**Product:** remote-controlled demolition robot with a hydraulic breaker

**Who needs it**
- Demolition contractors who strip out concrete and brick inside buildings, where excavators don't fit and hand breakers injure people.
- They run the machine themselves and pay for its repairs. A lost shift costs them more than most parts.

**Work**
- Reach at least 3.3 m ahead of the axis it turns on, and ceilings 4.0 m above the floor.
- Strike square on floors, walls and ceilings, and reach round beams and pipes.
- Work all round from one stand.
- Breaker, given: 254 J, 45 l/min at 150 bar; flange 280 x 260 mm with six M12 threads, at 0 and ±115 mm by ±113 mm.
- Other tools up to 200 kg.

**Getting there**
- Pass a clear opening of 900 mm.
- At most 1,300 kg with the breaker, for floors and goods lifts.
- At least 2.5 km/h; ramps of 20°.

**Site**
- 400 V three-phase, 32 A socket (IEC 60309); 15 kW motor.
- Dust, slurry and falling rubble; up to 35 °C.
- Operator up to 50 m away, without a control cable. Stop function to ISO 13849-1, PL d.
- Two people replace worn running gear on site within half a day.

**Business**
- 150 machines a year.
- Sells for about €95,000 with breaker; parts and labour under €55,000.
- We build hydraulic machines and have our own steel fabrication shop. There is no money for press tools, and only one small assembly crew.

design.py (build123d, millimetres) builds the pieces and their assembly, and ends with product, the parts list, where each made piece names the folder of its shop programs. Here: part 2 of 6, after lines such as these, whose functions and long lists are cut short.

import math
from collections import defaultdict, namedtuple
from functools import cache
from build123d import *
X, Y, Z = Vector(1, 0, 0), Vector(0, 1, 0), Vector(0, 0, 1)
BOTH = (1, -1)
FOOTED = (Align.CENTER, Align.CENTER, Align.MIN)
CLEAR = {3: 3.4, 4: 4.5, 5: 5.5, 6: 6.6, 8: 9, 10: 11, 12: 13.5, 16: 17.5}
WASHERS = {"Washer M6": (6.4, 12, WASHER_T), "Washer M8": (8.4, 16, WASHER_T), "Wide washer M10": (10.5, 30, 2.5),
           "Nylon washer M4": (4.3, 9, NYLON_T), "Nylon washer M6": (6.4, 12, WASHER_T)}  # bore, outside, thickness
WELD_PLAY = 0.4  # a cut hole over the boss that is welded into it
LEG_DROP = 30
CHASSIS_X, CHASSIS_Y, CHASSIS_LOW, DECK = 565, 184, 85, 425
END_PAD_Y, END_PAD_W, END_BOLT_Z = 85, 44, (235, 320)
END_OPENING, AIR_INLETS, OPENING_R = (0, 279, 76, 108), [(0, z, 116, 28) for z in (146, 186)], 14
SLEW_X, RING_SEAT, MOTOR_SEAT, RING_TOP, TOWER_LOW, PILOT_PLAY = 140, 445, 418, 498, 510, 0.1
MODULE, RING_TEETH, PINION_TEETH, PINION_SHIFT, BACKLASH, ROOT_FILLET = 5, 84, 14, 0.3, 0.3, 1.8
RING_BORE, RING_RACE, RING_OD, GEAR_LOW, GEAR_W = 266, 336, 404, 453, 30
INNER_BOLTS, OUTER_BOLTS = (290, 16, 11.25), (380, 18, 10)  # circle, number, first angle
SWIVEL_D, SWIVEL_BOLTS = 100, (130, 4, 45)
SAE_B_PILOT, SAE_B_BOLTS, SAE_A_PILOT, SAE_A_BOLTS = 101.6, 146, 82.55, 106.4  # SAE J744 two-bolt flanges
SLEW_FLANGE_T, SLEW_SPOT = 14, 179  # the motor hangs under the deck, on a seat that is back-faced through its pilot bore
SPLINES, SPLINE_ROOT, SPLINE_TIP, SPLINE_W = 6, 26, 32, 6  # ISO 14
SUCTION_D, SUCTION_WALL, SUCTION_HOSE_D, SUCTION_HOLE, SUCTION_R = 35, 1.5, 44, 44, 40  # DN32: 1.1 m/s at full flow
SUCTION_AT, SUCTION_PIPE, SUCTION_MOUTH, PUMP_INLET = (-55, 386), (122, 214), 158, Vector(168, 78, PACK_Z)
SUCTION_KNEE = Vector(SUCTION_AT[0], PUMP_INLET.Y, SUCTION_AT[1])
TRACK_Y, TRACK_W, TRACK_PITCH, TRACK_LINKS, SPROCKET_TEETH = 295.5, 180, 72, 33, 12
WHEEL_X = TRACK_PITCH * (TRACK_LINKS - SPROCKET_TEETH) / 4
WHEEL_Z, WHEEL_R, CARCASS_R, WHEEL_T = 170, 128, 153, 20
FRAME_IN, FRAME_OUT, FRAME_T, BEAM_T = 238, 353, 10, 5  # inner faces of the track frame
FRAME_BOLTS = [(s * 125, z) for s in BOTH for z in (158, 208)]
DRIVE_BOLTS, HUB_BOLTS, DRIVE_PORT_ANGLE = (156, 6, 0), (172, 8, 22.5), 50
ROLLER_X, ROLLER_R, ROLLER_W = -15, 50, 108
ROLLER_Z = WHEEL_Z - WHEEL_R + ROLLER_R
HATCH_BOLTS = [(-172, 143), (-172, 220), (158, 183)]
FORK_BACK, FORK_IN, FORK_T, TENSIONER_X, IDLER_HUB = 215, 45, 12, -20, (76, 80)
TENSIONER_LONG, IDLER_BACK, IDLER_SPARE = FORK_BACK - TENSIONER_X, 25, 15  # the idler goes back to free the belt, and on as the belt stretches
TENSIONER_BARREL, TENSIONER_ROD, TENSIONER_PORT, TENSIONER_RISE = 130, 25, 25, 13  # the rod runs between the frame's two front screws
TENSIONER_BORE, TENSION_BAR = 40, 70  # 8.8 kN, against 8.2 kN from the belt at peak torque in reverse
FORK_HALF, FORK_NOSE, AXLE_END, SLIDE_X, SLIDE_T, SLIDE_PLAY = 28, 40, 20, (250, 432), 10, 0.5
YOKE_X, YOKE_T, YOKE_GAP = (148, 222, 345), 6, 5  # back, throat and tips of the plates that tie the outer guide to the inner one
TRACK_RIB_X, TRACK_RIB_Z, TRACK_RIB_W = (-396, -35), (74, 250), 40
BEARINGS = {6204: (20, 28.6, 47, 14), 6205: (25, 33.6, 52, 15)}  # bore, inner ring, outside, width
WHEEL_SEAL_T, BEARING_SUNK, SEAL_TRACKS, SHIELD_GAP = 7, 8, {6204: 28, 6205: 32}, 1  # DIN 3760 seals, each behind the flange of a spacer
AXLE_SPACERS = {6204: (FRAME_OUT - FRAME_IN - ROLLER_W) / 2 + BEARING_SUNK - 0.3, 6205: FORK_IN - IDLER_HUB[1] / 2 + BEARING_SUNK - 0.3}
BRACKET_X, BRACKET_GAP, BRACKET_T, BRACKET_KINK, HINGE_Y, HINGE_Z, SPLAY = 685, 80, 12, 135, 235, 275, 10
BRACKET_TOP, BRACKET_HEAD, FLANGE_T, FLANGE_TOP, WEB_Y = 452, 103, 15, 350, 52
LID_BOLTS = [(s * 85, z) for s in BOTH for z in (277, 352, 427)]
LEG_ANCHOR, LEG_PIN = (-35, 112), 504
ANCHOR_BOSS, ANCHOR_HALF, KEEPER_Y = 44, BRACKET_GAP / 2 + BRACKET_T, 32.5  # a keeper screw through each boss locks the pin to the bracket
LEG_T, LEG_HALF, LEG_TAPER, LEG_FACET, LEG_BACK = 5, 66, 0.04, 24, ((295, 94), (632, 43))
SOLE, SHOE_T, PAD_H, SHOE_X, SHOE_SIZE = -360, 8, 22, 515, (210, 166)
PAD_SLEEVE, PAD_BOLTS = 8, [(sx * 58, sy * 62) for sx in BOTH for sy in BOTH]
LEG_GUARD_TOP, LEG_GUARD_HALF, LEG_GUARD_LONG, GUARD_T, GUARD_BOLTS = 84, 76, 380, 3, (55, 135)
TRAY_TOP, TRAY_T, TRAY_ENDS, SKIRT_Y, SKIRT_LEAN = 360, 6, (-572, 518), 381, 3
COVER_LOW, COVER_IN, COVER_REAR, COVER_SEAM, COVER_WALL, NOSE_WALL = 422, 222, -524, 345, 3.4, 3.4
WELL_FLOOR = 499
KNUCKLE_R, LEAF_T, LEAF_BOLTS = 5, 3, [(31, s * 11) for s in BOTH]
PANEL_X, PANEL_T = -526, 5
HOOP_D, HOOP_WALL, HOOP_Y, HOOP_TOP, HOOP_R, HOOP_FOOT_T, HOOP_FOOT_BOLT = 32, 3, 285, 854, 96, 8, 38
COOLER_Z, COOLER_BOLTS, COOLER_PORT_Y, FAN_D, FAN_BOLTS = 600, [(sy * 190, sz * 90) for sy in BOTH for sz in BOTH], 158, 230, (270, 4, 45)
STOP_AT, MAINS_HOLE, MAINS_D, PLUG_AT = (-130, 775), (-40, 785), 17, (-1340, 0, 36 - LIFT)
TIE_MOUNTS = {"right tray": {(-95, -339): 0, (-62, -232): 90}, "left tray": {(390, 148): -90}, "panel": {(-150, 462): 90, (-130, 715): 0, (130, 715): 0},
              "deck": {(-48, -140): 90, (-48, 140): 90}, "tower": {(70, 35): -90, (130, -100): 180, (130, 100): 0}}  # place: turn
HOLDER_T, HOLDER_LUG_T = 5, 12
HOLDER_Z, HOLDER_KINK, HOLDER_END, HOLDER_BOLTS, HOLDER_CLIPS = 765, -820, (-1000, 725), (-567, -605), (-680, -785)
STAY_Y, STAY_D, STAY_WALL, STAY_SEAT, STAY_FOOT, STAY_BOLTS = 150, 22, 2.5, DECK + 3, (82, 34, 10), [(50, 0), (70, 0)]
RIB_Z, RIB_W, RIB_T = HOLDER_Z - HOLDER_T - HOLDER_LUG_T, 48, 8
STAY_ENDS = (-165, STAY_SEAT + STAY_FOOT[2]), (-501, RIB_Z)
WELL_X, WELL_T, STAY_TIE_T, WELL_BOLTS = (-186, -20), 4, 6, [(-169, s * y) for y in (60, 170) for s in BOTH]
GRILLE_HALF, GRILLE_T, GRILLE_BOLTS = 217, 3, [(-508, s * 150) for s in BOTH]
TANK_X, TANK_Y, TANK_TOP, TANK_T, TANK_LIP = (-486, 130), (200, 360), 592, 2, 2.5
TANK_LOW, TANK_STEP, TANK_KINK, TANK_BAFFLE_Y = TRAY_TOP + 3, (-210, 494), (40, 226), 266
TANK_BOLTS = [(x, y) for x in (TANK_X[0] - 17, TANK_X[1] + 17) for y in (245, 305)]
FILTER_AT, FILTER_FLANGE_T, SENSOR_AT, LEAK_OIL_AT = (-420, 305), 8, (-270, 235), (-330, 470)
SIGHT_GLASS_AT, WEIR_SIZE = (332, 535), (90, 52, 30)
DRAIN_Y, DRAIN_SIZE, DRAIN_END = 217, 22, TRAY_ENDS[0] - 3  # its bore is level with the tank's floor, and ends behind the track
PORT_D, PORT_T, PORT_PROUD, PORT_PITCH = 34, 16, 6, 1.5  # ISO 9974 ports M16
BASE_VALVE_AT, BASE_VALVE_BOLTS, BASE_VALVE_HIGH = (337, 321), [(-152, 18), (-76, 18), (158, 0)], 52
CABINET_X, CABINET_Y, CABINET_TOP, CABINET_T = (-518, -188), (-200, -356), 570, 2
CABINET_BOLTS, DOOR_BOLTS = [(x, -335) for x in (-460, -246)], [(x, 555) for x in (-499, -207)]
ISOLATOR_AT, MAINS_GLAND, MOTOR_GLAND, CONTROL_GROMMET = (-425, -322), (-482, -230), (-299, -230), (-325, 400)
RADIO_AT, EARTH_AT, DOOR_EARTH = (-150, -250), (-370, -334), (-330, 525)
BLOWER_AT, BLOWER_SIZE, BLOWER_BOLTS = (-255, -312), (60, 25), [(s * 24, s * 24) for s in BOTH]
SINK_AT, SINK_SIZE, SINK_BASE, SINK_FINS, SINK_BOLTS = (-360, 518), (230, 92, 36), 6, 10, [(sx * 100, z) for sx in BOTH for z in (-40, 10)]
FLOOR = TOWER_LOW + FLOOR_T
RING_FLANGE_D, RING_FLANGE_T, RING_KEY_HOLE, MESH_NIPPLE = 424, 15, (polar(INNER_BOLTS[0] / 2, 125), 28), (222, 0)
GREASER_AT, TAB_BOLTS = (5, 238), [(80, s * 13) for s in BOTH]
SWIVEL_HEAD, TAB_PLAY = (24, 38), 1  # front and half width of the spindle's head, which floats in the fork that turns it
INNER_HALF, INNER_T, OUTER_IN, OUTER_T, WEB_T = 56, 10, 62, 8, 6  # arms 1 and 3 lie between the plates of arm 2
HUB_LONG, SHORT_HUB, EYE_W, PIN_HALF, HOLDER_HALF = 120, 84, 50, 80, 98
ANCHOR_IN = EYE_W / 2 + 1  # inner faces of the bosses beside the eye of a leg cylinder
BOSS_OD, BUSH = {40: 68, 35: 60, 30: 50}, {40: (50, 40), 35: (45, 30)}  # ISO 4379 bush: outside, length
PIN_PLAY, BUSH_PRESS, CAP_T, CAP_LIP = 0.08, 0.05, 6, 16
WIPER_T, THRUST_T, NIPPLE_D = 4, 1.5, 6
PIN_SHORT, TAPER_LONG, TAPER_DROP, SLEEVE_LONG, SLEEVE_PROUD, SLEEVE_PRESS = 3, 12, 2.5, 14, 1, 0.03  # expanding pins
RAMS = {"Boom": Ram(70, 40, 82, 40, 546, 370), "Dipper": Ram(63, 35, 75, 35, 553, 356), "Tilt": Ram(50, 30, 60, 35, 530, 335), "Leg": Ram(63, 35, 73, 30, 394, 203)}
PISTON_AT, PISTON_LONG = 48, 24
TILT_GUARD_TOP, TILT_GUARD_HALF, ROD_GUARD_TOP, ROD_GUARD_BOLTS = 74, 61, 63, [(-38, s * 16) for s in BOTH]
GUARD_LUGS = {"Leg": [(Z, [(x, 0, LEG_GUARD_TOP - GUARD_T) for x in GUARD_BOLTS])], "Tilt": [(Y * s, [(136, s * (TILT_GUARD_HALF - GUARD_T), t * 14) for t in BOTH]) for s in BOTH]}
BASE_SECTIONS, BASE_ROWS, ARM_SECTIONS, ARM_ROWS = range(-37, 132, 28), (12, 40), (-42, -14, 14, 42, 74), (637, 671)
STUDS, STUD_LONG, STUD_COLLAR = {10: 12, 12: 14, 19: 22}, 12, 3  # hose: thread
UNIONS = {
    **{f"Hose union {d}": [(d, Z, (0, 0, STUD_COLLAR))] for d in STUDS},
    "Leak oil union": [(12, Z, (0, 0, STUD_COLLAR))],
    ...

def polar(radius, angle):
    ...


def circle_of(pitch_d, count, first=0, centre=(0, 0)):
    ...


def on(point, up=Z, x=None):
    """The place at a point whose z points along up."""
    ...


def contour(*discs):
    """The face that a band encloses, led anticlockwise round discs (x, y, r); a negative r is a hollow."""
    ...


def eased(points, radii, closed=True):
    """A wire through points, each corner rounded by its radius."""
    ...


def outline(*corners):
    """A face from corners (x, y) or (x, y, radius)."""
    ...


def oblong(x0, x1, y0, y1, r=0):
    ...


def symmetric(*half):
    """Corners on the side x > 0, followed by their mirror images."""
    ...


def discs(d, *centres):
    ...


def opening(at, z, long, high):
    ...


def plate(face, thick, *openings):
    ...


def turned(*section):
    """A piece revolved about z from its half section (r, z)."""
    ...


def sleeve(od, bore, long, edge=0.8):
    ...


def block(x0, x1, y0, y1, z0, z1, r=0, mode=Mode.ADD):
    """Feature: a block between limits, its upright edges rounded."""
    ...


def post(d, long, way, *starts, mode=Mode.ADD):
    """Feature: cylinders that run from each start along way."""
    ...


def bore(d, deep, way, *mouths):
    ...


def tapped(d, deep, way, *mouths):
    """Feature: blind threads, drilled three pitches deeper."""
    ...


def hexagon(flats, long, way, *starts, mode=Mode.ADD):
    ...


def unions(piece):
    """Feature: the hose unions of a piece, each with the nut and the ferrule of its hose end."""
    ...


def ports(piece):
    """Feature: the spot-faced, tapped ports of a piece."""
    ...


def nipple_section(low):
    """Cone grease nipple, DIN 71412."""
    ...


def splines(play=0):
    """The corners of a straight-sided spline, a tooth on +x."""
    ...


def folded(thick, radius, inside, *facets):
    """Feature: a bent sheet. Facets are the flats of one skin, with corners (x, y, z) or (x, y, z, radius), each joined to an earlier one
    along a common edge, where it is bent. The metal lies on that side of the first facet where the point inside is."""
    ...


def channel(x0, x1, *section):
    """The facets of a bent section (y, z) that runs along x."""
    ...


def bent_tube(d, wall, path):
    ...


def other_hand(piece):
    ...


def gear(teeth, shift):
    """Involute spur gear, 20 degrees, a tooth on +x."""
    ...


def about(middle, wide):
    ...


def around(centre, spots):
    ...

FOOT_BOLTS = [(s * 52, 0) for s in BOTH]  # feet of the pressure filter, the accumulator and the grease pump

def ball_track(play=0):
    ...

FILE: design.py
@cache
def make_slew_outer_ring():
    low, top = GEAR_LOW - RING_SEAT, RING_TOP - RING_SEAT
    with BuildPart() as ring:
        extrude(Pos(0, 0, low) * Rot(0, 0, 180 / RING_TEETH) * gear(RING_TEETH, -PINION_SHIFT), GEAR_W)
        post(RING_OD, top - low, Z, (0, 0, low))
        bore(RING_RACE + 2, top, Z, (0, 0, 0))
        add(ball_track(0.05), mode=Mode.SUBTRACT)
        bore(12, 24, -Z, *[(*p, top) for p in circle_of(*OUTER_BOLTS)])
    return ring.part


@cache
def make_slew_motor():
    """Origin: the face of its flange. It comes out downward, with its pinion on."""
    with BuildPart() as motor:
        extrude(contour((0, SAE_B_BOLTS / 2, 15), (0, 0, 58), (0, -SAE_B_BOLTS / 2, 15), (0, 0, 58)), SLEW_FLANGE_T, dir=-Z)
        add(turned((0, 0), (SAE_B_PILOT / 2, 0), (SAE_B_PILOT / 2, 8.5), (SAE_B_PILOT / 2 - 1, 9.5), (0, 9.5)))
        post(120, 100 - SLEW_FLANGE_T, Z, (0, 0, -100))  # brake
        block(-38, 38, -32, 22, -155, -100, 8)
        post(92, 65, -Z, (0, 0, -155))
        ports("Slew motor")
        bore(CLEAR[12], SLEW_FLANGE_T, -Z, *[(0, s * SAE_B_BOLTS / 2, 0) for s in BOTH])
        bore(40.1, 95, -Z, (0, 0, 9.5))
        bore(71, 31, -Z, (0, 0, -39.5))
    return motor.part


@cache
def make_slew_shaft():
    seat = GEAR_LOW - 2 - MOTOR_SEAT
    with BuildPart() as shaft:
        post(40, 80 + seat, Z, (0, 0, -80))
        post(70, 30, -Z, (0, 0, -40))
        post(SPLINE_ROOT - 0.02, GEAR_W + 3, Z, (0, 0, seat))
        extrude(Pos(0, 0, seat) * outline(*splines(0.06)), GEAR_W + 3, dir=Z)
        bore(8, 20, -Z, (0, 0, seat + GEAR_W + 3))
    return shaft.part


@cache
def make_slew_pinion():
    return plate(gear(PINION_TEETH, PINION_SHIFT), GEAR_W + 4, discs(SPLINE_ROOT, (0, 0)), outline(*splines()))


@cache
def make_pinion_washer():
    return plate(discs(46, (0, 0)), 4, discs(CLEAR[8], (0, 0)))


@cache
def make_swivel_housing():
    with BuildPart() as housing:
        post(SWIVEL_D + 50, 12, Z, (0, 0, 0))
        post(SWIVEL_D, 100, -Z, (0, 0, 0))
        ports("Swivel housing")
        bore(CLEAR[10], 12, Z, *circle_of(*SWIVEL_BOLTS))
        bore(36.1, 92, -Z, (0, 0, 12))
        bore(61, 21, -Z, (0, 0, -9.5))
    return housing.part


@cache
def make_swivel_spindle():
    top = FLOOR - RING_SEAT
    with BuildPart() as spindle:
        post(36, 92, Z, (0, 0, -78))
        post(60, 20, -Z, (0, 0, -10))
        post(96, top - 16, Z, (0, 0, 13))
        block(-28, SWIVEL_HEAD[0], -SWIVEL_HEAD[1], SWIVEL_HEAD[1], top - 3, top + 74, 6)
        post(46, 24, Z, (0, 0, top + 74))  # slip ring
        unions("Swivel spindle")
    return spindle.part


@cache
def make_hose_union(d):
    with BuildPart() as union:
        post(STUDS[d], STUD_LONG, -Z, (0, 0, 0))
        unions(f"Hose union {d}")
    return union.part


@cache
def make_torque_tab():
    """A fork that turns the spindle by the flats of its head, and puts no side load on it."""
    throat, jaw = (size + TAB_PLAY for size in SWIVEL_HEAD)
    corners = symmetric((25, TAB_BOLTS[0][0] + 12, 8), (25, 58, 6), (jaw + 15, 52, 12), (jaw + 15, -28, 5), (jaw, -28, 3), (jaw, throat, 3))
    return plate(outline(*[(x, y, r) for y, x, r in corners]), 6, discs(CLEAR[8], *TAB_BOLTS))


# ---------------------------------------------------------------- tracks
def idler_slot():
    """Clears the washers and screws of the idler's axle."""
    r = WASHERS["Wide washer M10"][1] / 2 + 2
    return contour((WHEEL_X - IDLER_BACK, WHEEL_Z, r), (WHEEL_X + IDLER_SPARE, WHEEL_Z, r))


@cache
def make_track_plate():
    face = contour((-WHEEL_X, WHEEL_Z, 98), (ROLLER_X, ROLLER_Z, 24), (80, 70, -50), (430, 134, 10), (430, 206, 10), (230, 248, 20))
    return plate(face, FRAME_T, discs(121, (-WHEEL_X, WHEEL_Z)), discs(CLEAR[10], *circle_of(*DRIVE_BOLTS, (-WHEEL_X, WHEEL_Z)), (ROLLER_X, ROLLER_Z)),
                 discs(CLEAR[16], *FRAME_BOLTS), discs(30, (TENSIONER_X + TENSIONER_PORT, WHEEL_Z + TENSIONER_RISE)), idler_slot())


@cache
def make_track_rib():  # stiffens the plate between the motor and the frame's screws
    x0, x1 = TRACK_RIB_X
    return plate(outline((x0, 0), (x1, 0), (x1, 12), (x1 - 50, TRACK_RIB_W, 20), (x0 + 30, TRACK_RIB_W, 20), (x0, 12)), FRAME_T)


@cache
def make_slide_rail():
    return plate(oblong(*SLIDE_X, 0, FORK_T + 3), SLIDE_T)


@cache
def make_guide_yoke():  # carries the idler's side load from the outer wall to the track plate
    (back, throat, tip), half, slot = YOKE_X, (FRAME_OUT - FRAME_IN) / 2, WHEEL_T / 2 + YOKE_GAP
    corners = symmetric((half, back), (half, tip), (half - FORK_T - 3, tip), (slot, throat + 35, 20), (slot, throat, 12))
    return plate(outline(*[(x, y, *r) for y, x, *r in corners]), YOKE_T)


BEAM_X, BEAM_TOP, BEAM_FACET = (-195, 235), 262, 24


@cache
def make_left_track_beam():
    (x0, x1), y, knee = BEAM_X, FRAME_OUT + BEAM_T, BEAM_TOP - BEAM_FACET
    wall = [(x0, knee), (x1, knee), (x1, knee - 10), (440, 216, 8), (440, 124, 8), (ROLLER_X + 62, 122, 10), (ROLLER_X + 22, ROLLER_Z - 20, 20), (ROLLER_X - 22, ROLLER_Z - 20, 20), (ROLLER_X - 62, 122, 10), (x0, 122, 5)]
    with BuildPart() as beam:
        folded(BEAM_T, 10, (0, TRACK_Y, 0), *channel(x0, x1, (FRAME_IN, BEAM_TOP), (y - BEAM_FACET, BEAM_TOP), (y, knee)), [(x, y, *z) for x, *z in wall])
        with BuildSketch(Plane.XZ.offset(-y)):
            add([oblong(-155, 144, 141, 222, 12), idler_slot(), *discs(CLEAR[10], (ROLLER_X, ROLLER_Z)), *discs(5, *HATCH_BOLTS)])
        extrude(amount=BEAM_T, mode=Mode.SUBTRACT)
    return beam.part


@cache
def make_right_track_beam():
    return other_hand(make_left_track_beam())


@cache
def make_sprocket_guard():
    """Closes the rear of the track beam; its lips curve round the sprocket."""
    x, half = BEAM_X[0], (FRAME_OUT + BEAM_T - FRAME_IN) / 2
    section = [(x - 17, -84), (x, -58), (x, 58), (x - 17, 84)]
    with BuildPart() as guard:
        folded(BEAM_T, 8, (-WHEEL_X, 0, 0), *[[(a[0], half, a[1]), (a[0], -half, a[1]), (b[0], -half, b[1]), (b[0], half, b[1])] for a, b in zip(section, section[1:])])
    return guard.part


@cache
def make_track_bulkhead():
    half, top = (FRAME_OUT - FRAME_IN) / 2, BEAM_TOP - BEAM_T - WHEEL_Z
    return plate(outline(*symmetric((half, -20), (half, top - BEAM_FACET - 2), (half - BEAM_FACET - 2, top))), 10, discs(CLEAR[12], (0, TENSIONER_RISE)))


@cache
def make_track_spacer():
    return sleeve(36, CLEAR[16], FRAME_IN - FRAME_T - CHASSIS_Y)


@cache
def make_track_hatch():
    return plate(oblong(-185, 171, 130, 232, 8), 3, discs(CLEAR[5], *HATCH_BOLTS))


@cache
def make_reflector():
    return plate(oblong(-17, 17, -40, 40, 3), 0.6)


@cache
def make_track_motor():
    """Origin: on the track plate, z outward."""
    with BuildPart() as motor:
        post(180, 16, Z, (0, 0, 0))
        post(120, 26, -Z, (0, 0, 0))
        post(100, 110, Z, (0, 0, 0))
        post(116, 20, Z, (0, 0, 60))
        for _, way, seat in UNIONS["Track motor"]:  # angled ports, which lead the hoses forward along the chassis wall
            post(22, 36, -way, seat)
        unions("Track motor")
        bore(10, 16, Z, *circle_of(*DRIVE_BOLTS))
    return motor.part


@cache
def make_track_hub():
    seat = TRACK_Y - WHEEL_T / 2 - FRAME_IN
    with BuildPart() as hub:
        post(140, 128, Z, (0, 0, 18))
        fillet(hub.edges().group_by(Axis.Z)[-1], 8)
        post(198, 16, -Z, (0, 0, seat))
        bore(100.1, 111, Z, (0, 0, 0))
        bore(117, 20.4, Z, (0, 0, 59.8))
        bore(10, 16, -Z, *[(*p, seat) for p in circle_of(*HUB_BOLTS)])
    return hub.part


@cache
def make_sprocket():
    with BuildSketch() as face:
        Circle(WHEEL_R)
        with PolarLocations(WHEEL_R, SPROCKET_TEETH):
            add(outline((-4, -21), (17, -10, 5), (17, 10, 5), (-4, 21)))
    return plate(face.sketch, WHEEL_T, discs(140.6, (0, 0)), discs(CLEAR[10], *circle_of(*HUB_BOLTS)))


def along_track(s):
    """The place at length s along the pitch line of a track; y points outward."""
    r = TRACK_PITCH * SPROCKET_TEETH / (2 * math.pi)
    half, s = divmod(s % (TRACK_PITCH * TRACK_LINKS), TRACK_PITCH * TRACK_LINKS / 2)
    return Rot(0, 0, 180 * half) * Pos(min(s - WHEEL_X, WHEEL_X), 0) * Rot(0, 0, -math.degrees(max(s - 2 * WHEEL_X, 0) / r))


@cache
def make_rubber_track():
    bar = lambda s, wide, r0, tip, r1: along_track(s * TRACK_PITCH) * outline((-wide, r0), (wide, r0), (tip, r1), (-tip, r1))
    links = range(TRACK_LINKS)
    with BuildPart() as track:
        with BuildSketch():
            SlotCenterToCenter(2 * WHEEL_X, 2 * CARCASS_R)
            SlotCenterToCenter(2 * WHEEL_X, 2 * WHEEL_R, mode=Mode.SUBTRACT)
        extrude(amount=TRACK_W / 2, both=True)
        for s in BOTH:
            extrude([Pos(0, 0, s * 6) * bar(k + s / 4, 20, CARCASS_R - 3, 13, WHEEL_Z - 0.5) for k in links], TRACK_W / 2 - 6, dir=Z * s)  # tread
            extrude([Pos(0, 0, s * 13) * bar(k + 0.5, 16, WHEEL_R + 2, 8, WHEEL_R - 20) for k in links], 16, dir=Z * s)  # guide lugs
        extrude([Pos(0, 0, -12) * bar(k, 22, WHEEL_R - 4, 10, WHEEL_R + 19) for k in links], 24, dir=Z, mode=Mode.SUBTRACT)  # pockets for the teeth
    return track.part


def wheel_hub(outside, half, seat, wide, through):
    """A turned shell, packed with grease for life, with a seat for a bearing and its seal at each end; outside gives its corners for z > 0."""
    r = (seat - 0.02) / 2  # N7
    floor = half - BEARING_SUNK - wide
    end = [(through / 2, floor), (r, floor), (r, half - 0.8), (r + 0.8, half), *outside]
    return turned(*end, *((r, -z) for r, z in reversed(end)))


def axle(d, shoulder, half, spigot=0):
    """spigot: the length of the stepped ends that lie in the fork."""
    r, tip = (d + 0.01) / 2, half + spigot  # k5
    step = [(AXLE_END / 2 - 0.8, tip), (AXLE_END / 2, tip - 0.8), (AXLE_END / 2, half)] if spigot else []
    end = [(0, tip), *step, (r - 0.8, half), (r, half - 0.8), (r, shoulder), (r + 3, shoulder)]
    with BuildPart() as part:
        add(turned(*end, *((a, -z) for a, z in reversed(end))))
        for s in BOTH:
            tapped(10, 20, Z * -s, (0, 0, s * tip))
    return part.part


@cache
def make_axle_spacer(size):
    """The seal runs on its neck; its flange keeps stones and slurry off the seal."""
    (bore_d, _, od, _), neck, long, shield = BEARINGS[size], SEAL_TRACKS[size] / 2, AXLE_SPACERS[size], BEARING_SUNK + SHIELD_GAP
    r, rim = bore_d / 2 + 0.1, od / 2 + 1.5
    return turned((r, 0), (neck - 0.5, 0), (neck, 1), (neck, shield), (rim, shield), (rim, long), (r + 0.5, long), (r, long - 0.5))


@cache
def make_wheel_seal(size):
    r, rim, t = SEAL_TRACKS[size] / 2 - 0.3, BEARINGS[size][2] / 2 + 0.1, WHEEL_SEAL_T
    return turned((r + 1.5, 0), (r + 3, 0), (r + 3, t - 2), (rim - 2, t - 2), (rim - 2, 0), (rim, 0), (rim, t), (r, t), (r + 1.5, t - 2.5), (r, 2))


@cache
def make_track_roller():
    half = ROLLER_W / 2
    return wheel_hub([(ROLLER_R - 2, half), (ROLLER_R, half - 2), (ROLLER_R, 31), (28, 31)], half, 47, 14, 36)


@cache
def make_roller_axle():
    return axle(20, ROLLER_W / 2 - BEARING_SUNK - 14, (FRAME_OUT - FRAME_IN) / 2)


@cache
def make_idler_disc():
    return plate(discs(2 * WHEEL_R, (0, 0)), WHEEL_T, discs(IDLER_HUB[0] + WELD_PLAY, (0, 0)), discs(54, *circle_of(160, 6)))


@cache
def make_idler_hub():
    r, half = IDLER_HUB[0] / 2, IDLER_HUB[1] / 2
    return wheel_hub([(r - 1, half), (r, half - 1)], half, 52, 15, 42)


@cache
def make_idler_axle():
    return axle(25, IDLER_HUB[1] / 2 - BEARING_SUNK - 15, FORK_IN, FORK_T - 0.5)


@cache
def make_fork_arm():  # runs between two rails; the belt presses the axle into its jaw
    x0, x1, jaw = FORK_BACK + FORK_T, WHEEL_X + FORK_NOSE, AXLE_END / 2 + 0.15
    return plate(outline((x0, -FORK_HALF), (x1, -FORK_HALF, 4), (x1, FORK_HALF, 4), (x0, FORK_HALF)), FORK_T, contour((WHEEL_X, 0, jaw), (x1 + jaw, 0, jaw)))


@cache
def make_fork_back():
    return plate(oblong(-FORK_IN - FORK_T, FORK_IN + FORK_T, -FORK_HALF, FORK_HALF), FORK_T, discs(CLEAR[12], (0, TENSIONER_RISE)))


@cache
def make_track_tensioner():
    with BuildPart() as ram:
        post(50, TENSIONER_BARREL, X, (0, 0, 0))
        block(12, 38, -25, 25, 16, 25, mode=Mode.SUBTRACT)  # port face
        unions("Track tensioner")
        bore(12, 20, X, (0, 0, 0))
        bore(TENSIONER_BORE, IDLER_BACK + PISTON_LONG + IDLER_SPARE, X, (PISTON_AT, 0, 0))
        bore(TENSIONER_ROD + 0.1, TENSIONER_BARREL, X, (PISTON_AT, 0, 0))
    return ram.part


@cache
def make_tensioner_rod():
    start = PISTON_AT + IDLER_BACK
    with BuildPart() as part:
        post(TENSIONER_ROD, TENSIONER_LONG - start, X, (start, 0, 0))
        post(TENSIONER_BORE - 0.1, PISTON_LONG, X, (start, 0, 0))
        bore(12, 20, -X, (TENSIONER_LONG, 0, 0))
    return part.part


# ---------------------------------------------------------------- outriggers
def bracket_cheek(face_x, splay, outer):
    """One of the two cross plates of a bracket; face_x is its rear face, and its ears are bent forward by splay."""
    shift = (face_x - BRACKET_X) * math.tan(math.radians(splay / 2))
    kink, hinge = BRACKET_KINK - shift, HINGE_Y - BRACKET_KINK - shift
    anchor, anchor_z, low, notch = hinge + LEG_ANCHOR[0], HINGE_Z + LEG_ANCHOR[1], 225, 372
    ear = [(0, low), (20, low), (hinge + 41, HINGE_Z - 41, 40), (hinge + 41, HINGE_Z + 25, 40), (anchor + 27, anchor_z + 36, 34), (anchor - 32, anchor_z + 36, 34), (anchor - 42, notch, 6), (0, notch)]
    middle = symmetric((BRACKET_HEAD, 208, 10), (kink - 14, low), (kink, low), (kink, notch), (BRACKET_HEAD, notch, 6), (BRACKET_HEAD, BRACKET_TOP - 4, 4))
    sin, cos = polar(1, splay)[::-1]
    spot = lambda s, a, *z: (face_x + a * sin, s * (kink + a * cos), *z)
    with BuildPart() as cheek:
        facets = [[(face_x, *c) for c in middle]] + [[spot(s, *c) for c in ear] for s in BOTH]
        for group in [facets] if splay else [[facet] for facet in facets]:
            folded(BRACKET_T, 3 * BRACKET_T, (2 * face_x, 0, 0), *group)
        for s in BOTH:
            bore(BOSS_OD[35] + WELD_PLAY, BRACKET_T, (cos, -s * sin, 0), spot(s, hinge, HINGE_Z))
            bore(ANCHOR_BOSS + WELD_PLAY, BRACKET_T, (cos, -s * sin, 0), spot(s, anchor, anchor_z))
        bore(30, BRACKET_T, X, *[(face_x, s * END_PAD_Y, z) for s in BOTH for z in END_BOLT_Z])  # for the key
        hose_way = oblong(*about(0, END_OPENING[2]), END_OPENING[1], DECK - 15, OPENING_R)
        extrude(Plane.YZ.offset(face_x) * hose_way, BRACKET_T, dir=X, mode=Mode.SUBTRACT)
        if outer:
            bore(8, BRACKET_T, X, *[(face_x, *p) for p in LID_BOLTS])
    return cheek.part


INNER_CHEEK, OUTER_CHEEK = BRACKET_X - BRACKET_GAP / 2 - BRACKET_T, BRACKET_X + BRACKET_GAP / 2


@cache
def make_rear_cheek():
    return bracket_cheek(OUTER_CHEEK, 0, True)


@cache
def make_front_inner_cheek():
    return bracket_cheek(INNER_CHEEK, SPLAY, False)


@cache
def make_front_outer_cheek():
    return bracket_cheek(OUTER_CHEEK, SPLAY, True)


@cache
def make_bracket_flange():
    return plate(oblong(-110, 110, 208, FLANGE_TOP, 10), FLANGE_T, discs(CLEAR[16], *[(s * END_PAD_Y, z) for s in BOTH for z in END_BOLT_Z]), opening(*END_OPENING))


@cache
def make_bracket_web():
    return plate(oblong(CHASSIS_X + FLANGE_T, INNER_CHEEK, 218, FLANGE_TOP - 10), FLANGE_T)


@cache
def make_bracket_rib():  # carries a web on to the outer cheek, under the bow of a raised leg's hoses
    return plate(oblong(*about(BRACKET_X, BRACKET_GAP), 218, 290), BRACKET_T)

@cache
def make_bracket_floor():
    return plate(oblong(-BRACKET_GAP / 2, BRACKET_GAP / 2, -95, 95), 8, discs(20, (0, 0)))


@cache
def make_bracket_lid():
    x, top = OUTER_CHEEK + BRACKET_T + GUARD_T, BRACKET_TOP + GUARD_T
    across = lambda x, z, *r: [(x, BRACKET_HEAD, z, *r), (x, -BRACKET_HEAD, z, *r)]
    with BuildPart() as lid:
        folded(GUARD_T, 4, (0, 0, 0), across(x, 215, 10) + across(x, top)[::-1], across(x, top) + across(INNER_CHEEK, top, 6)[::-1])
        bore(CLEAR[8], GUARD_T, -X, *[(x, *p) for p in LID_BOLTS])
    return lid.part


LEG_HUB = BRACKET_GAP + 2 * BRACKET_T + 4


@cache
def make_leg_hub():
    return make_hub(35, LEG_HUB)


def leg_half(x):
    return LEG_HALF - LEG_TAPER * x


def on_leg(out, up):
    """A point of the lowered leg, given level and plumb from its hinge, in the leg's own frame."""
    return tuple(Vector(out, up).rotate(Axis.Z, LEG_DROP))[:2]


SHOE_TOP, LEG_TOE = SOLE + PAD_H + SHOE_T, 572


@cache
def make_leg():
    (x0, z0), (x1, z1) = LEG_BACK
    back = lambda x: z0 + (z1 - z0) * (x - x0) / (x1 - x0)
    ridge = lambda s, x: (x, s * (leg_half(x) - LEG_FACET), back(x))
    eave = lambda s, x: (x, s * leg_half(x), back(x) - LEG_FACET)
    side = [on_leg(LEG_TOE, SHOE_TOP + 16), on_leg(LEG_TOE, SHOE_TOP + 0.1), on_leg(450, SHOE_TOP + 0.1), (490, -42, 30), (-48, -50, 46), (-48, 46, 46), (x0 - 15, back(x0) - LEG_FACET - 8), (x0, back(x0) - LEG_FACET - 8)]
    with BuildPart() as leg:
        folded(LEG_T, 8, (x0, 0, 0), [ridge(1, x0), ridge(1, x1), ridge(-1, x1), ridge(-1, x0)],
               *[[ridge(s, x0), ridge(s, x1), eave(s, x1 + 12), eave(s, x0)] for s in BOTH],
               *[[eave(s, x0), eave(s, x1 + 12), *((x, s * leg_half(x), *z) for x, *z in side)] for s in BOTH])
        for s in BOTH:
            way = Vector(-LEG_TAPER, -s, 0).normalized()
            for x, pin in ((0, 35), (LEG_PIN, 30)):
                bore(BOSS_OD[pin] + WELD_PLAY + 0.2, 2 * LEG_T, way, Vector(x, s * (leg_half(x) - LEG_T / 2), 0) - way * LEG_T)
    return leg.part


LEG_FLOOR = (75, 465, -38)  # from, to, underside


@cache
def make_leg_floor():
    return plate(outline(*[(x, s * (leg_half(x) - LEG_T - 0.05)) for s, ends in ((-1, LEG_FLOOR[:2]), (1, LEG_FLOOR[1::-1])) for x in ends]), 4)


@cache
def make_leg_toe():
    return plate(outline(*symmetric((38, 0), (38, 24, 8), (16, 48, 8))), 5, outline(*symmetric((16, 8, 3), (16, 36, 14))))


@cache
def make_leg_boss():
    return make_boss(30, 26)


@cache
def make_shoe():
    """A skid with both ends turned up and notched."""
    x, y, out, up = SHOE_SIZE[0] / 2 - 15, SHOE_SIZE[1] / 2, 28, 26
    with BuildPart() as shoe:
        folded(SHOE_T, 14, Z, [(-x, -y, 0), (x, -y, 0), (x, y, 0), (-x, y, 0)],
               *[[(s * x, -y, 0), (s * x, y, 0), (s * (x + out), y, up, 18), (s * (x + out), -y, up, 18)] for s in BOTH])
        with BuildSketch(*[Plane(origin=(s * (x + out), 0, up), x_dir=(s * out, 0, up), z_dir=(-s * up, 0, out)) for s in BOTH]), GridLocations(0, 76, 1, 2):
            SlotOverall(30, 14)
        extrude(amount=SHOE_T, mode=Mode.SUBTRACT)
        bore(8, SHOE_T, Z, *PAD_BOLTS)
    return shoe.part


@cache
def make_foot_pad():
    x, y = SHOE_SIZE[0] / 2 - 12, SHOE_SIZE[1] / 2
    with BuildPart() as pad:
        block(-x, x, -y, y, 0, PAD_H, 14)
        chamfer(pad.edges().group_by(Axis.Z)[0], 6)
        bore(CLEAR[8], PAD_H, Z, *PAD_BOLTS)
        bore(25, PAD_H - PAD_SLEEVE, Z, *PAD_BOLTS)  # the screws bear on moulded-in steel bushes, which are drawn as one with the rubber
    return pad.part


@cache
def make_leg_guard():
    half, top, facet, head = LEG_GUARD_HALF, LEG_GUARD_TOP, 32, -15
    flap_x, flap_z = polar(42, 218)  # a short flap, clear of the hoses when the leg folds
    flap = BRACKET_GAP / 2 - 3
    ridge, eave = half - facet, top - facet
    with BuildPart() as guard:
        folded(GUARD_T, 4, (0, 0, 0), [(LEG_GUARD_LONG, ridge, top), (LEG_GUARD_LONG, -ridge, top), (head + 8, -ridge, top), (head + 8, -flap, top), (head, -flap, top), (head, flap, top), (head + 8, flap, top), (head + 8, ridge, top)],
               [(head, -flap, top), (head, flap, top), (head + flap_x, flap, top + flap_z, 5), (head + flap_x, -flap, top + flap_z, 5)],
               *[[(head + 8, s * ridge, top), (LEG_GUARD_LONG, s * ridge, top), (LEG_GUARD_LONG, s * half, eave), (head + 8, s * half, eave)] for s in BOTH],
               *[[(head + 8, s * half, eave), (LEG_GUARD_LONG, s * half, eave), (LEG_GUARD_LONG, s * half, 20, 8), (150, s * half, -28, 30), (-34, s * half, -28, 22), (-34, s * half, 22, 20), (head + 8, s * half, eave - 10)] for s in BOTH])
        bore(CLEAR[8], GUARD_T, -Z, *[(x, 0, top) for x in GUARD_BOLTS])
    return guard.part


# ---------------------------------------------------------------- cylinders
def barrel(name):
    """Origin: the rear pin, along y; the rod points along x."""
    ram = RAMS[name]
    r, eye, front = ram.od / 2, BOSS_OD[ram.pin] / 2, ram.closed - (50 if name == "Tilt" else 42)
    with BuildPart() as part:
        post(ram.od, front - 40, X, (40, 0, 0))
        chamfer(part.edges().filter_by(GeomType.CIRCLE), 3)
        post(2 * eye, EYE_W, Y, (0, -EYE_W / 2, 0))
        block(0, 44, -20, 20, 8 - eye, eye - 8)
        if name == "Boom":
            block(290, 350, -22, 22, r - 8, r + 28, 3)
            post(ram.od + 3, 12, X, (150, 0, 0))  # band of the oil pipe
            post(10, 236, X, (56, 0, r + 3))
        elif name == "Dipper":
            block(315, 370, r - 12, r + 30, -26, 26, 3)
        else:
            block(107, 150, -31, 31, r - 16, r + 28, 3)
        unions(name + " barrel")
        for out, lugs in GUARD_LUGS.get(name, ()):
            post(20, 56, -out, *lugs)
            bore(8, 16, -out, *lugs)
        add(Rot(0, -150 if name == "Leg" else -120, 0) * Pos(0, 0, eye) * turned(*nipple_section(-2)))
        bore(ram.pin + 0.1, EYE_W, Y, (0, -EYE_W / 2, 0))
        bore(ram.bore, ram.stroke + PISTON_LONG, X, (PISTON_AT, 0, 0))
        bore(ram.rod + 0.1, front, X, (PISTON_AT, 0, 0))
    return part.part


def rod(name, wide=EYE_W, guard=0):
    """Origin: the rod's pin."""
    ram = RAMS[name]
    with BuildPart() as part:
        post(ram.rod, ram.closed - PISTON_AT, -X, (0, 0, 0))
        post(ram.bore - 0.1, PISTON_LONG, X, (PISTON_AT - ram.closed, 0, 0))
        post(BOSS_OD[ram.pin], wide, Y, (0, -wide / 2, 0))
        add(Rot(0, -125, 0) * Pos(0, 0, BOSS_OD[ram.pin] / 2) * turned(*nipple_section(-2)))
        if guard:
            block(-48, -22, -28, 28, 0, guard)
            bore(8, 16, -Z, *[(*p, guard) for p in ROD_GUARD_BOLTS])
        bore(ram.pin + 0.1, wide, Y, (0, -wide / 2, 0))
    return part.part


@cache
def make_leg_barrel():
    return barrel("Leg")


@cache
def make_leg_rod():
    return rod("Leg")


@cache
def make_boom_barrel():
    return barrel("Boom")


@cache
def make_boom_rod():
    return rod("Boom")


@cache
def make_dipper_barrel():
    return barrel("Dipper")


@cache
def make_dipper_rod():
    return rod("Dipper")


@cache
def make_tilt_barrel():
    return barrel("Tilt")


@cache
def make_tilt_rod():
    return rod("Tilt", 2 * OUTER_IN - 2, ROD_GUARD_TOP - GUARD_T)


# ---------------------------------------------------------------- pins, bosses and standard parts
@cache
def make_pin(d, grip):
    """Expanding pin: at each end a screw and cap drive a slit sleeve up its taper, which locks it in the fork without play."""
    r, half = (d - PIN_PLAY) / 2, grip / 2 - PIN_SHORT
    end = [(0, half), (r - TAPER_DROP, half), (r, half - TAPER_LONG)]
    with BuildPart() as pin:
        add(turned(*end, *((a, -z) for a, z in reversed(end))))
        for s in BOTH:
            tapped(12, 22, Z * -s, (0, 0, s * half))
    return pin.part


@cache
def make_taper_sleeve(d):
    """As driven home, tight on the pin and in the fork. Origin: in the outer face of the fork."""
    low, r = SLEEVE_PROUD - SLEEVE_LONG, (d + SLEEVE_PRESS) / 2
    inside = lambda z: ((d - PIN_PLAY - SLEEVE_PRESS) / 2 - TAPER_DROP * (1 + (z + PIN_SHORT) / TAPER_LONG), z)
    with BuildPart() as part:
        add(turned(inside(low), (r, low), (r, SLEEVE_PROUD), inside(SLEEVE_PROUD)))
        block(0, d, -0.75, 0.75, low, SLEEVE_PROUD, mode=Mode.SUBTRACT)
    return part.part


@cache
def make_pin_cap(d):
    return plate(discs(d + CAP_LIP, (0, 0)), CAP_T, discs(CLEAR[12], (0, 0)))


def anchor_pin_blank():
    r = (RAMS["Leg"].pin - PIN_PLAY) / 2
    end = [(0, ANCHOR_HALF), (r - 1, ANCHOR_HALF), (r, ANCHOR_HALF - 1)]
    return turned(*end, *((a, -z) for a, z in reversed(end)))


@cache
def make_anchor_pin():
    """Flush with the bracket, so that the leg folds over it. It stands still, and the cylinder's greased eye turns on it."""
    with BuildPart() as pin:
        add(anchor_pin_blank())
        bore(CLEAR[6], ANCHOR_BOSS, -X, *[(ANCHOR_BOSS / 2, 0, s * KEEPER_Y) for s in BOTH])
    return pin.part


def anchor_boss_blank():
    return sleeve(ANCHOR_BOSS, RAMS["Leg"].pin, ANCHOR_HALF - ANCHOR_IN)  # H7, bored in line with its fellow after welding


@cache
def make_anchor_boss():
    with BuildPart() as boss:
        add(anchor_boss_blank())
        bore(CLEAR[6], ANCHOR_BOSS, X, (0, 0, KEEPER_Y - ANCHOR_IN))
        bore(6, ANCHOR_BOSS, -X, (0, 0, KEEPER_Y - ANCHOR_IN))
    return boss.part


@cache
def make_boss(d, long):
    return sleeve(BOSS_OD[d], d, long)  # H7, bored in line with its fellow after welding


@cache
def make_hub(d, long):
    with BuildPart() as hub:
        add(sleeve(BOSS_OD[d], BUSH[d][0], long))  # H7 for two bushes and two wipers, bored after welding
        bore(NIPPLE_D, BOSS_OD[d] / 2, X, (0, 0, long / 2))
    return hub.part


@cache
def make_bush(d):
    return sleeve(BUSH[d][0] + BUSH_PRESS, d, BUSH[d][1], 0.5)


@cache
def make_wiper(d):  # its lip points outward, so that fresh grease drives the dirt out
    r, rim = (d - PIN_PLAY) / 2 - 0.3, BUSH[d][0] / 2 + 0.1
    return turned((r + 1.5, 0), (rim, 0), (rim, WIPER_T), (rim - 1.5, WIPER_T), (rim - 1.5, 1.5), (r + 2.5, 1.5), (r + 1, WIPER_T), (r, WIPER_T - 0.5))


@cache
def make_thrust_washer(d):
    return plate(discs(BOSS_OD[d] - 2, (0, 0)), THRUST_T, discs(d + 0.5, (0, 0)))


@cache
def make_grease_nipple():
    with BuildPart() as nipple:
        add(turned(*nipple_section(-5.5)))
        hexagon(7, 3, Z, (0, 0, 0))
    return nipple.part


@cache
def make_bearing_inner_ring(size):
    bore_d, race, _, wide = BEARINGS[size]
    return sleeve(race, bore_d, wide, 0.2)


@cache
def make_bearing_outer_ring(size):
    _, race, od, wide = BEARINGS[size]
    return sleeve(od, race + 0.6, wide, 0.3)


@cache
def make_screw(standard, d, long):
    """Origin: under the head, the shank along -z."""
    key = {3: 2.5, 4: 3, 5: 4, 6: 5, 8: 6, 10: 8, 12: 10, 16: 14}[d]
    with BuildPart() as screw:
        post(d, long, -Z, (0, 0, 0))
        if standard == "ISO4017":
            hexagon(*{6: (10, 4), 8: (13, 5.3), 10: (16, 6.4), 12: (18, 7.5)}[d], Z, (0, 0, 0))
        elif standard == "ISO4762":
            post({3: 5.5, 4: 7, 5: 8.5, 6: 10, 8: 13, 10: 16, 12: 18, 16: 24}[d], d, Z, (0, 0, 0))
            hexagon(key, 0.55 * d, -Z, (0, 0, d), mode=Mode.SUBTRACT)
        else:
            r, high = 0.875 * d, 0.55 * d
            add(turned((0, 0), (r, 0), (r, 0.15 * high), (0.8 * r, 0.6 * high), (0.45 * r, high), (0, high)))
            hexagon(key - 1, 0.6 * high, -Z, (0, 0, high), mode=Mode.SUBTRACT)
    return screw.part


# ---------------------------------------------------------------- tank, valves, filter
@cache
def make_tank_floor():
    x0, x1, y0, y1, notch = TANK_X[0] - 28, TANK_X[1] + 28, TANK_Y[0], TANK_Y[1] + TANK_LIP, DRAIN_Y + DRAIN_SIZE / 2
    return plate(outline((TANK_X[0], y0), (x1, y0, 6), (x1, y1, 6), (x0, y1, 6), (x0, notch), (TANK_X[0], notch)), TANK_LOW - TRAY_TOP, discs(CLEAR[6], *TANK_BOLTS))


@cache
def make_tank_hood():  # steps down to pass under the tower
    (x0, x1), (y0, y1) = ((a - TANK_LIP, b + TANK_LIP) for a, b in (TANK_X, TANK_Y))
    step, low = TANK_STEP
    with BuildPart() as hood:
        folded(TANK_T, 3, (x0, y0, 0), [(x0, y0, TANK_TOP, 3), (step, y0, TANK_TOP), (step, y1, TANK_TOP), (x0, y1, TANK_TOP, 3)], [(step, y0, TANK_TOP), (step, y1, TANK_TOP), (step, y1, low), (step, y0, low)],
               [(step, y1, low), (step, y0, low), (TANK_KINK[0], y0, low), (x1, TANK_KINK[1] - TANK_LIP, low, 3), (x1, y1, low, 3)])
        bore(62, TANK_T, -Z, (*FILTER_AT, TANK_TOP))
        bore(PORT_D + WELD_PLAY, TANK_T, -Z, (*SENSOR_AT, TANK_TOP))
    return hood.part


def tank_profile(front):
    """The corners (x, z) of a long wall, under the hood."""
    step, low, top = TANK_STEP[0] - TANK_T, TANK_STEP[1] - TANK_T, TANK_TOP - TANK_T
    return [(TANK_X[0], TANK_LOW), (front, TANK_LOW), (front, low), (step, low, 4.5), (step, top, 3.5), (TANK_X[0], top)]


@cache
def make_tank_side():
    return plate(outline(*tank_profile(TANK_X[1])), TANK_T)


@cache
def make_tank_front():  # one sheet with the inner side, which bends away from the slewing ring
    plan, top = [(TANK_KINK[0], TANK_Y[0]), (TANK_X[1], TANK_KINK[1]), (TANK_X[1], TANK_Y[1] - TANK_T)], TANK_STEP[1] - TANK_T
    with BuildPart() as wall:
        folded(TANK_T, 3, (0, TANK_Y[1], TANK_LOW), [(x, TANK_Y[0], *z) for x, *z in tank_profile(TANK_KINK[0])],
               *[[(*a, TANK_LOW), (*b, TANK_LOW), (*b, top), (*a, top)] for a, b in zip(plan, plan[1:])])
        for d, (x, z) in ((SUCTION_D, SUCTION_AT), (PORT_D, LEAK_OIL_AT)):
            bore(d + WELD_PLAY, TANK_T, Y, (x, TANK_Y[0], z))
    return wall.part


@cache
def make_tank_rear():
    return plate(oblong(TANK_Y[0] + TANK_T, TANK_Y[1] - TANK_T, TANK_LOW, TANK_TOP - TANK_T), TANK_T, discs(PORT_D + WELD_PLAY, SIGHT_GLASS_AT), oblong(*about(DRAIN_Y, 15), TANK_LOW - 10, TANK_LOW + 15, 5))


@cache
def make_tank_baffle():  # returning oil runs forward outside it, and back inside it to the suction pipe
    x0, x1, (step, low), top = TANK_X[0] + TANK_T, TANK_KINK[0], TANK_STEP, TANK_TOP - 30
    return plate(outline((x0, TANK_LOW + 12), (x0 + 12, TANK_LOW), (x1, TANK_LOW), (x1, low - 5, 4), (step - 6, low - 5, 4), (step - 6, top, 4), (x0, top)), TANK_T)


@cache
def make_suction_port():
    return plate(discs(SUCTION_D, (0, 0)), SUCTION_PIPE[1] - SUCTION_PIPE[0], discs(SUCTION_D - 2 * SUCTION_WALL, (0, 0)))


@cache
def make_tank_weir():  # keeps water and sludge on the floor from the suction pipe
    (x0, x1), y0, (_, deep, high) = about(SUCTION_AT[0], WEIR_SIZE[0]), TANK_Y[0] + TANK_T, WEIR_SIZE
    plan = [(x0, y0), (x0, y0 + deep), (x1, y0 + deep), (x1, y0)]
    with BuildPart() as weir:
        folded(TANK_T, 3, (SUCTION_AT[0], y0, 0), *[[(*a, TANK_LOW), (*b, TANK_LOW), (*b, TANK_LOW + high), (*a, TANK_LOW + high)] for a, b in zip(plan, plan[1:])])
    return weir.part


@cache
def make_drain_spout():
    """Origin: the seat of the plug; it runs along z to the tank."""
    with BuildPart() as spout:
        block(*about(0, DRAIN_SIZE), *about(0, DRAIN_SIZE), 0, TANK_X[0] - DRAIN_END)
        bore(16 - PORT_PITCH, TANK_X[0] - DRAIN_END, Z, (0, 0, 0))
        bore(16, PORT_T + 4, Z, (0, 0, 0))
    return spout.part


@cache
def make_suction_hose():
    path = eased([(SUCTION_AT[0], SUCTION_MOUTH, SUCTION_AT[1]), SUCTION_KNEE, PUMP_INLET], [0, SUCTION_R, 0], False)
    return bent_tube(SUCTION_HOSE_D, (SUCTION_HOSE_D - SUCTION_D) / 2 + 0.2, path)


@cache
def make_hose_clip():
    r = SUCTION_HOSE_D / 2
    with BuildPart() as clip:
        post(2 * r + 1.2, 12, Z, (0, 0, 0))
        block(r - 2, r + 10, -12, 12, 0, 12, 2)  # worm
        bore(2 * r - 0.6, 12, Z, (0, 0, 0))
    return clip.part


FILTER_BOLTS = circle_of(84, 2)


@cache
def make_filter_flange():
    return plate(discs(100, (0, 0)), FILTER_FLANGE_T, discs(62, (0, 0)), discs(6, *FILTER_BOLTS))


@cache
def make_tank_port():
    return plate(discs(PORT_D, (0, 0)), PORT_T, discs(16, (0, 0)))


@cache
def make_tank_fitting(name):
    with BuildPart() as fitting:
        post(16, PORT_T, -Z, (0, 0, 0))
        hexagon(22, 7, Z, (0, 0, 0))
        if name in UNIONS:
            unions(name)
        elif name == "Sight glass":
            bore(13, 2, -Z, (0, 0, 7))
    return fitting.part


@cache
def make_return_filter():
    with BuildPart() as unit:
        post(60, 150, -Z, (0, 0, 0))
        post(98, 7, Z, (0, 0, 0))
        post(68, 50, Z, (0, 0, 0))
        hexagon(30, 12, Z, (0, 0, 50))
        unions("Return filter")
        bore(CLEAR[6], 7, Z, *FILTER_BOLTS)
    return unit.part


@cache
def make_oil_sensor():
    with BuildPart() as sensor:
        post(12, 130, -Z, (0, 0, 0))
        post(16, PORT_T, -Z, (0, 0, 0))
        hexagon(24, 22, Z, (0, 0, 0))
    return sensor.part


@cache
def make_base_valve_block():
    with BuildPart() as valve:
        block(-173, -52, -45, 34, 0, BASE_VALVE_HIGH, 3)  # inlet, with the valves that tension the tracks
        block(146, 170, -45, 34, 0, BASE_VALVE_HIGH, 3)
        block(-136, -92, -28, 28, BASE_VALVE_HIGH, 100, 3)  # socket
        with Locations(*[(x, 0, 2) for x in BASE_SECTIONS]):
            with Locations((0, -3)):
                Box(27, 84, 60, align=FOOTED)
            with Locations((0, -22, 60), (0, 22, 60)):
                Cylinder(12, 45, align=FOOTED)  # coils
        block(-60, 150, -40, 30, 2, 50)
        unions("Base valve block")
        bore(CLEAR[8], BASE_VALVE_HIGH, Z, *BASE_VALVE_BOLTS)
    return valve.part


def foot_strap():
    block(-62, 62, -14, 14, 0, 5, 5)
    bore(CLEAR[6], 5, Z, *FOOT_BOLTS)


@cache
def make_pressure_filter():
    with BuildPart() as unit:
        foot_strap()
        block(-40, 0, -36, 32, 0, 100, 6)
        post(64, 42, X, (0, 0, 62))
        block(-58, 58, -48, -16, 0, 45, 3)
        unions("Pressure filter")
    return unit.part


@cache
def make_accumulator():
    with BuildPart() as unit:
        post(96, 92, Y, (0, -70, 68))
        fillet(unit.edges().filter_by(GeomType.CIRCLE), 18)
        foot_strap()
        block(-32, 32, -14, 14, 0, 36)
        unions("Accumulator")
    return unit.part


# ---------------------------------------------------------------- rear frame
def hoop_path():
    low, top = TRAY_TOP + HOOP_FOOT_T, HOOP_TOP - HOOP_D / 2
    return eased([(0, -HOOP_Y, low), (0, -HOOP_Y, top), (0, HOOP_Y, top), (0, HOOP_Y, low)], [0, HOOP_R, HOOP_R, 0], False)


@cache
def make_hoop():
    return bent_tube(HOOP_D, HOOP_WALL, hoop_path())


@cache
def make_hoop_foot():
    return plate(oblong(-22, 15, -52, 52, 8), HOOP_FOOT_T, discs(CLEAR[8], *[(0, s * HOOP_FOOT_BOLT) for s in BOTH], (0, 0)))


@cache
def make_rear_panel():
    notch = DRAIN_Y + DRAIN_SIZE / 2 + 3
    face = outline(*symmetric((110, DECK + 42, 10), (110, DECK + 5, 6), (198, DECK + 5, 6), (198, TRAY_TOP + DRAIN_SIZE + 3, 4), (notch, TRAY_TOP + DRAIN_SIZE + 3, 3), (notch, TRAY_TOP + 12, 4),
                              (370, TRAY_TOP + 12, 6), (365, 670, 25), (286, 702, 20), (268, 808, 30)))
    cooler = lambda spots: around((0, COOLER_Z), spots)
    return plate(face, PANEL_T, discs(FAN_D, (0, COOLER_Z)), discs(5, *cooler(COOLER_BOLTS + circle_of(*FAN_BOLTS))), discs(36, *cooler([(x, -y) for _, _, (x, y, _) in UNIONS["Oil cooler"]])),
                 discs(22.4, STOP_AT), discs(28, MAINS_HOLE), discs(5, *TIE_MOUNTS["panel"]), discs(36, SIGHT_GLASS_AT),
                 discs(4, *[tuple((flap_hinge(s) * Pos(0, y, -x)).position)[1:] for s in BOTH for x, y in LEAF_BOLTS]))


@cache
def make_holder_lug():
    return plate(outline((PANEL_X - PANEL_T, -40), (PANEL_X - PANEL_T, 40), (-548, 20, 10), (-620, 20, 8), (-620, -20, 8), (-548, -20, 10)), HOLDER_LUG_T, discs(8, *[(x, 0) for x in HOLDER_BOLTS]))


@cache
def make_panel_rib():  # leads a pull or blow on the cable holder into the stays
    corners = symmetric((STAY_Y + 70, 0), (STAY_Y + 70, 12, 4), (STAY_Y + 22, RIB_W, 10))
    return plate(outline(*[(x, y, *r) for y, x, *r in corners]), RIB_T)


def stay_mitre():
    (x0, z0), (x1, z1) = STAY_ENDS
    return math.degrees(math.atan2(x0 - x1, z1 - z0))


@cache
def make_stay():
    long, level = math.dist(*STAY_ENDS), Z.rotate(Axis.Y, stay_mitre())
    with BuildPart() as tube:
        post(STAY_D, long + 2 * STAY_D, Z, (0, 0, -STAY_D))
        bore(STAY_D - 2 * STAY_WALL, long + 2 * STAY_D, Z, (0, 0, -STAY_D))
        split(bisect_by=Plane(origin=(0, 0, 0), z_dir=level), keep=Keep.TOP)
        split(bisect_by=Plane(origin=(0, 0, long), z_dir=level), keep=Keep.BOTTOM)
    return tube.part


@cache
def make_stay_foot():
    long, wide, thick = STAY_FOOT
    return plate(oblong(0, long, *about(0, wide), 3), thick, discs(CLEAR[8], *STAY_BOLTS))


@cache
def make_stay_tie():
    """Its two notches lie on the stays."""
    (x, z), lean = STAY_ENDS[0], math.radians(stay_mitre())
    touch = x - (WELL_FLOOR - STAY_TIE_T - z) * math.tan(lean) + STAY_D / 2 / math.cos(lean)
    notches = [oblong(touch - 50, touch, *about(s * STAY_Y, STAY_D + WELD_PLAY), 7) for s in BOTH]
    corners = symmetric((STAY_Y + 32, WELL_BOLTS[0][0] + 14, 5), (STAY_Y + 32, touch - 26, 5), (STAY_Y - 28, touch - 26, 5), (STAY_Y - 60, WELL_X[0] - 8, 10))
    return plate(outline(*[(a, b, r) for b, a, r in corners]), STAY_TIE_T, *notches, discs(6, *WELL_BOLTS))


@cache
def make_well_plate():  # reaches under the tower, and keeps rubble and fingers from the motor, the hoses and the slewing teeth
    return plate(oblong(*WELL_X, *about(0, 2 * COVER_IN - 4), 4), WELL_T, discs(RING_FLANGE_D + 12, (SLEW_X, 0)), discs(CLEAR[6], *WELL_BOLTS))


@cache
def make_cable_holder():
    """A channel whose end is bent down."""
    x0, kink, (x1, z1), half, tongue = -555, HOLDER_KINK, HOLDER_END, 40, 25
    back = [(x, y, HOLDER_Z) for y, x in symmetric((half, x0), (half, kink + 12), (tongue, kink + 12), (tongue, kink))]
    with BuildPart() as holder:
        folded(HOLDER_T, 6, (0, 0, 0), back, [(kink, -tongue, HOLDER_Z), (kink, tongue, HOLDER_Z), (x1, tongue, z1, 10), (x1, -tongue, z1, 10)],
               *[[(x0, s * half, HOLDER_Z), (kink + 12, s * half, HOLDER_Z), (kink + 12, s * half, HOLDER_Z - 28, 6), (x0, s * half, HOLDER_Z - 32, 6)] for s in BOTH])
        bore(CLEAR[8], HOLDER_T, -Z, *[(x, 0, HOLDER_Z) for x in HOLDER_BOLTS])
        bore(5, HOLDER_T, -Z, *[(x, s * 16, HOLDER_Z) for x in HOLDER_CLIPS for s in BOTH])
        with BuildSketch(Plane(on((kink, 0, HOLDER_Z), (z1 - HOLDER_Z, 0, kink - x1), -X))), Locations((100, 0)), GridLocations(90, 28, 2, 2):
            SlotOverall(36, 7)  # for straps
        extrude(amount=-HOLDER_T, mode=Mode.SUBTRACT)
    return holder.part


@cache
def make_mains_plug():
    """IEC 60309, 32 A, three poles and earth. Origin: where the cable enters."""
    with BuildPart() as plug:
        add(turned((0, 0), (16, 0, 3), (18, -32), (34, -78, 20), (36, -104), (28.6, -104), (28.6, -150), (25, -150), (25, -106), (0, -106)))
        post(6, 40, -Z, *raised(circle_of(30, 4), -106))
    return plug.part


@cache
def make_tie_mount():
    with BuildPart() as mount:
        block(-8, 8, -7, 22, 0, 4, 3)
        block(-8, 8, 8, 22, 0, 8, 3)
        block(-3, 3, 7, 23, 4, 6, mode=Mode.SUBTRACT)
        bore(CLEAR[5], 4, Z, (0, 0, 0))
    return mount.part


@cache
def make_cable_clamp():
    with BuildPart() as clamp:
        block(-15, 15, -22, 22, 0, 34, 4)
        bore(MAINS_D, 30, X, (-15, 0, 20))
        bore(CLEAR[5], 34, Z, (0, 16, 0), (0, -16, 0))
    return clamp.part


@cache
def make_grille_lug():
    return plate(oblong(PANEL_X, -490, -20, 20), 6, discs(6, (GRILLE_BOLTS[0][0], 0)))


@cache
def make_oil_cooler():
    """Origin: on the rear panel, z rearward."""
    with BuildPart() as cooler:
        block(-140, 140, -120, 120, 4, 44)
        for s in BOTH:
            block(s * 140, s * 176, -126, 126, 0, 48, 5)
            block(s * 170, s * 200, -105, 105, 0, 4, 5)
        with Locations(*[(0, y, 24) for y in range(-110, 111, 10)]):
            Box(280, 7, 40, mode=Mode.SUBTRACT)  # air ways
        unions("Oil cooler")
        bore(CLEAR[5], 4, Z, *COOLER_BOLTS)
    return cooler.part


@cache
def make_fan_frame():
    with BuildPart() as frame:
        add(sleeve(FAN_D + 10, FAN_D, 50))
        for p in circle_of(*FAN_BOLTS):
            extrude(contour((*p, 10), (p[0] * 0.93, p[1] * 0.93, 10)), 4, dir=Z)
        block(-FAN_D / 2 - 2, FAN_D / 2 + 2, -6, 6, 44, 49)
        block(-6, 6, -FAN_D / 2 - 2, FAN_D / 2 + 2, 44, 49)
        with BuildSketch(Plane.XY.offset(45)):  # finger guard
            for r in range(FAN_D // 2 - 8, 50, -9):
                Circle(r + 1)
                Circle(r - 1, mode=Mode.SUBTRACT)
        extrude(amount=3)
        post(90, 34, Z, (0, 0, 36))
        bore(CLEAR[5], 4, Z, *circle_of(*FAN_BOLTS))
        bore(10.1, 14, Z, (0, 0, 36))
        bore(41, 15, Z, (0, 0, 49.5))
    return frame.part


@cache
def make_fan_rotor():
    with BuildPart() as rotor:
        post(80, 28, Z, (0, 0, 6))
        post(10, 18, Z, (0, 0, 34))
        post(40, 14, Z, (0, 0, 50))
        with Locations(*[Rot(0, 0, 360 * k / 7) * Pos(70, 0, 20) * Rot(28, 0, 0) for k in range(7)]):
            Box(78, 48, 2)
    return rotor.part


@cache
def make_stop_button():
    """22 mm mushroom button, for panels up to 6 thick."""
    with BuildPart() as button:
        add(turned((0, -13), (11, -13), (11, 0), (14.75, 0), (14.75, 11), (9, 11), (9, 20), (20, 20, 1.5), (20, 39, 9), (0, 39)))
        block(-7, 7, -7, 7, -45, -13)
    return button.part


@cache
def make_button_nut():
    return sleeve(29, 22, 6, 0.5)


@cache
def make_grommet(hole, bore_d, wall):
    a, b, c = bore_d / 2, hole / 2, hole / 2 + 3
    return turned((a, -3), (b - 0.5, -3), (b + 2, 0), (b, 0), (b, wall), (c, wall), (c, wall + 3), (a, wall + 3))


# ---------------------------------------------------------------- cabinet
@cache
def make_cabinet_shell():
    back, front = CABINET_Y
    with BuildPart() as shell:
        folded(CABINET_T, 3, (0, 0, CABINET_TOP), *channel(*CABINET_X, (front, TRAY_TOP), (back, TRAY_TOP), (back, CABINET_TOP), (front, CABINET_TOP)))
        bore(CLEAR[6], CABINET_T, Z, *[(*p, TRAY_TOP) for p in CABINET_BOLTS])
        bore(CLEAR[6], CABINET_T, Z, (*EARTH_AT, TRAY_TOP))
        bore(22.4, CABINET_T, -Z, (*ISOLATOR_AT, CABINET_TOP))
        bore(25.4, CABINET_T, -Z, (*MAINS_GLAND, CABINET_TOP), (*MOTOR_GLAND, CABINET_TOP))
        bore(CLEAR[4], CABINET_T, -Z, *raised(around(BLOWER_AT, BLOWER_BOLTS), CABINET_TOP))
        bore(CLEAR[4], CABINET_T, -Y, *[(x, back, z) for x, z in around(SINK_AT, SINK_BOLTS)])
    return shell.part
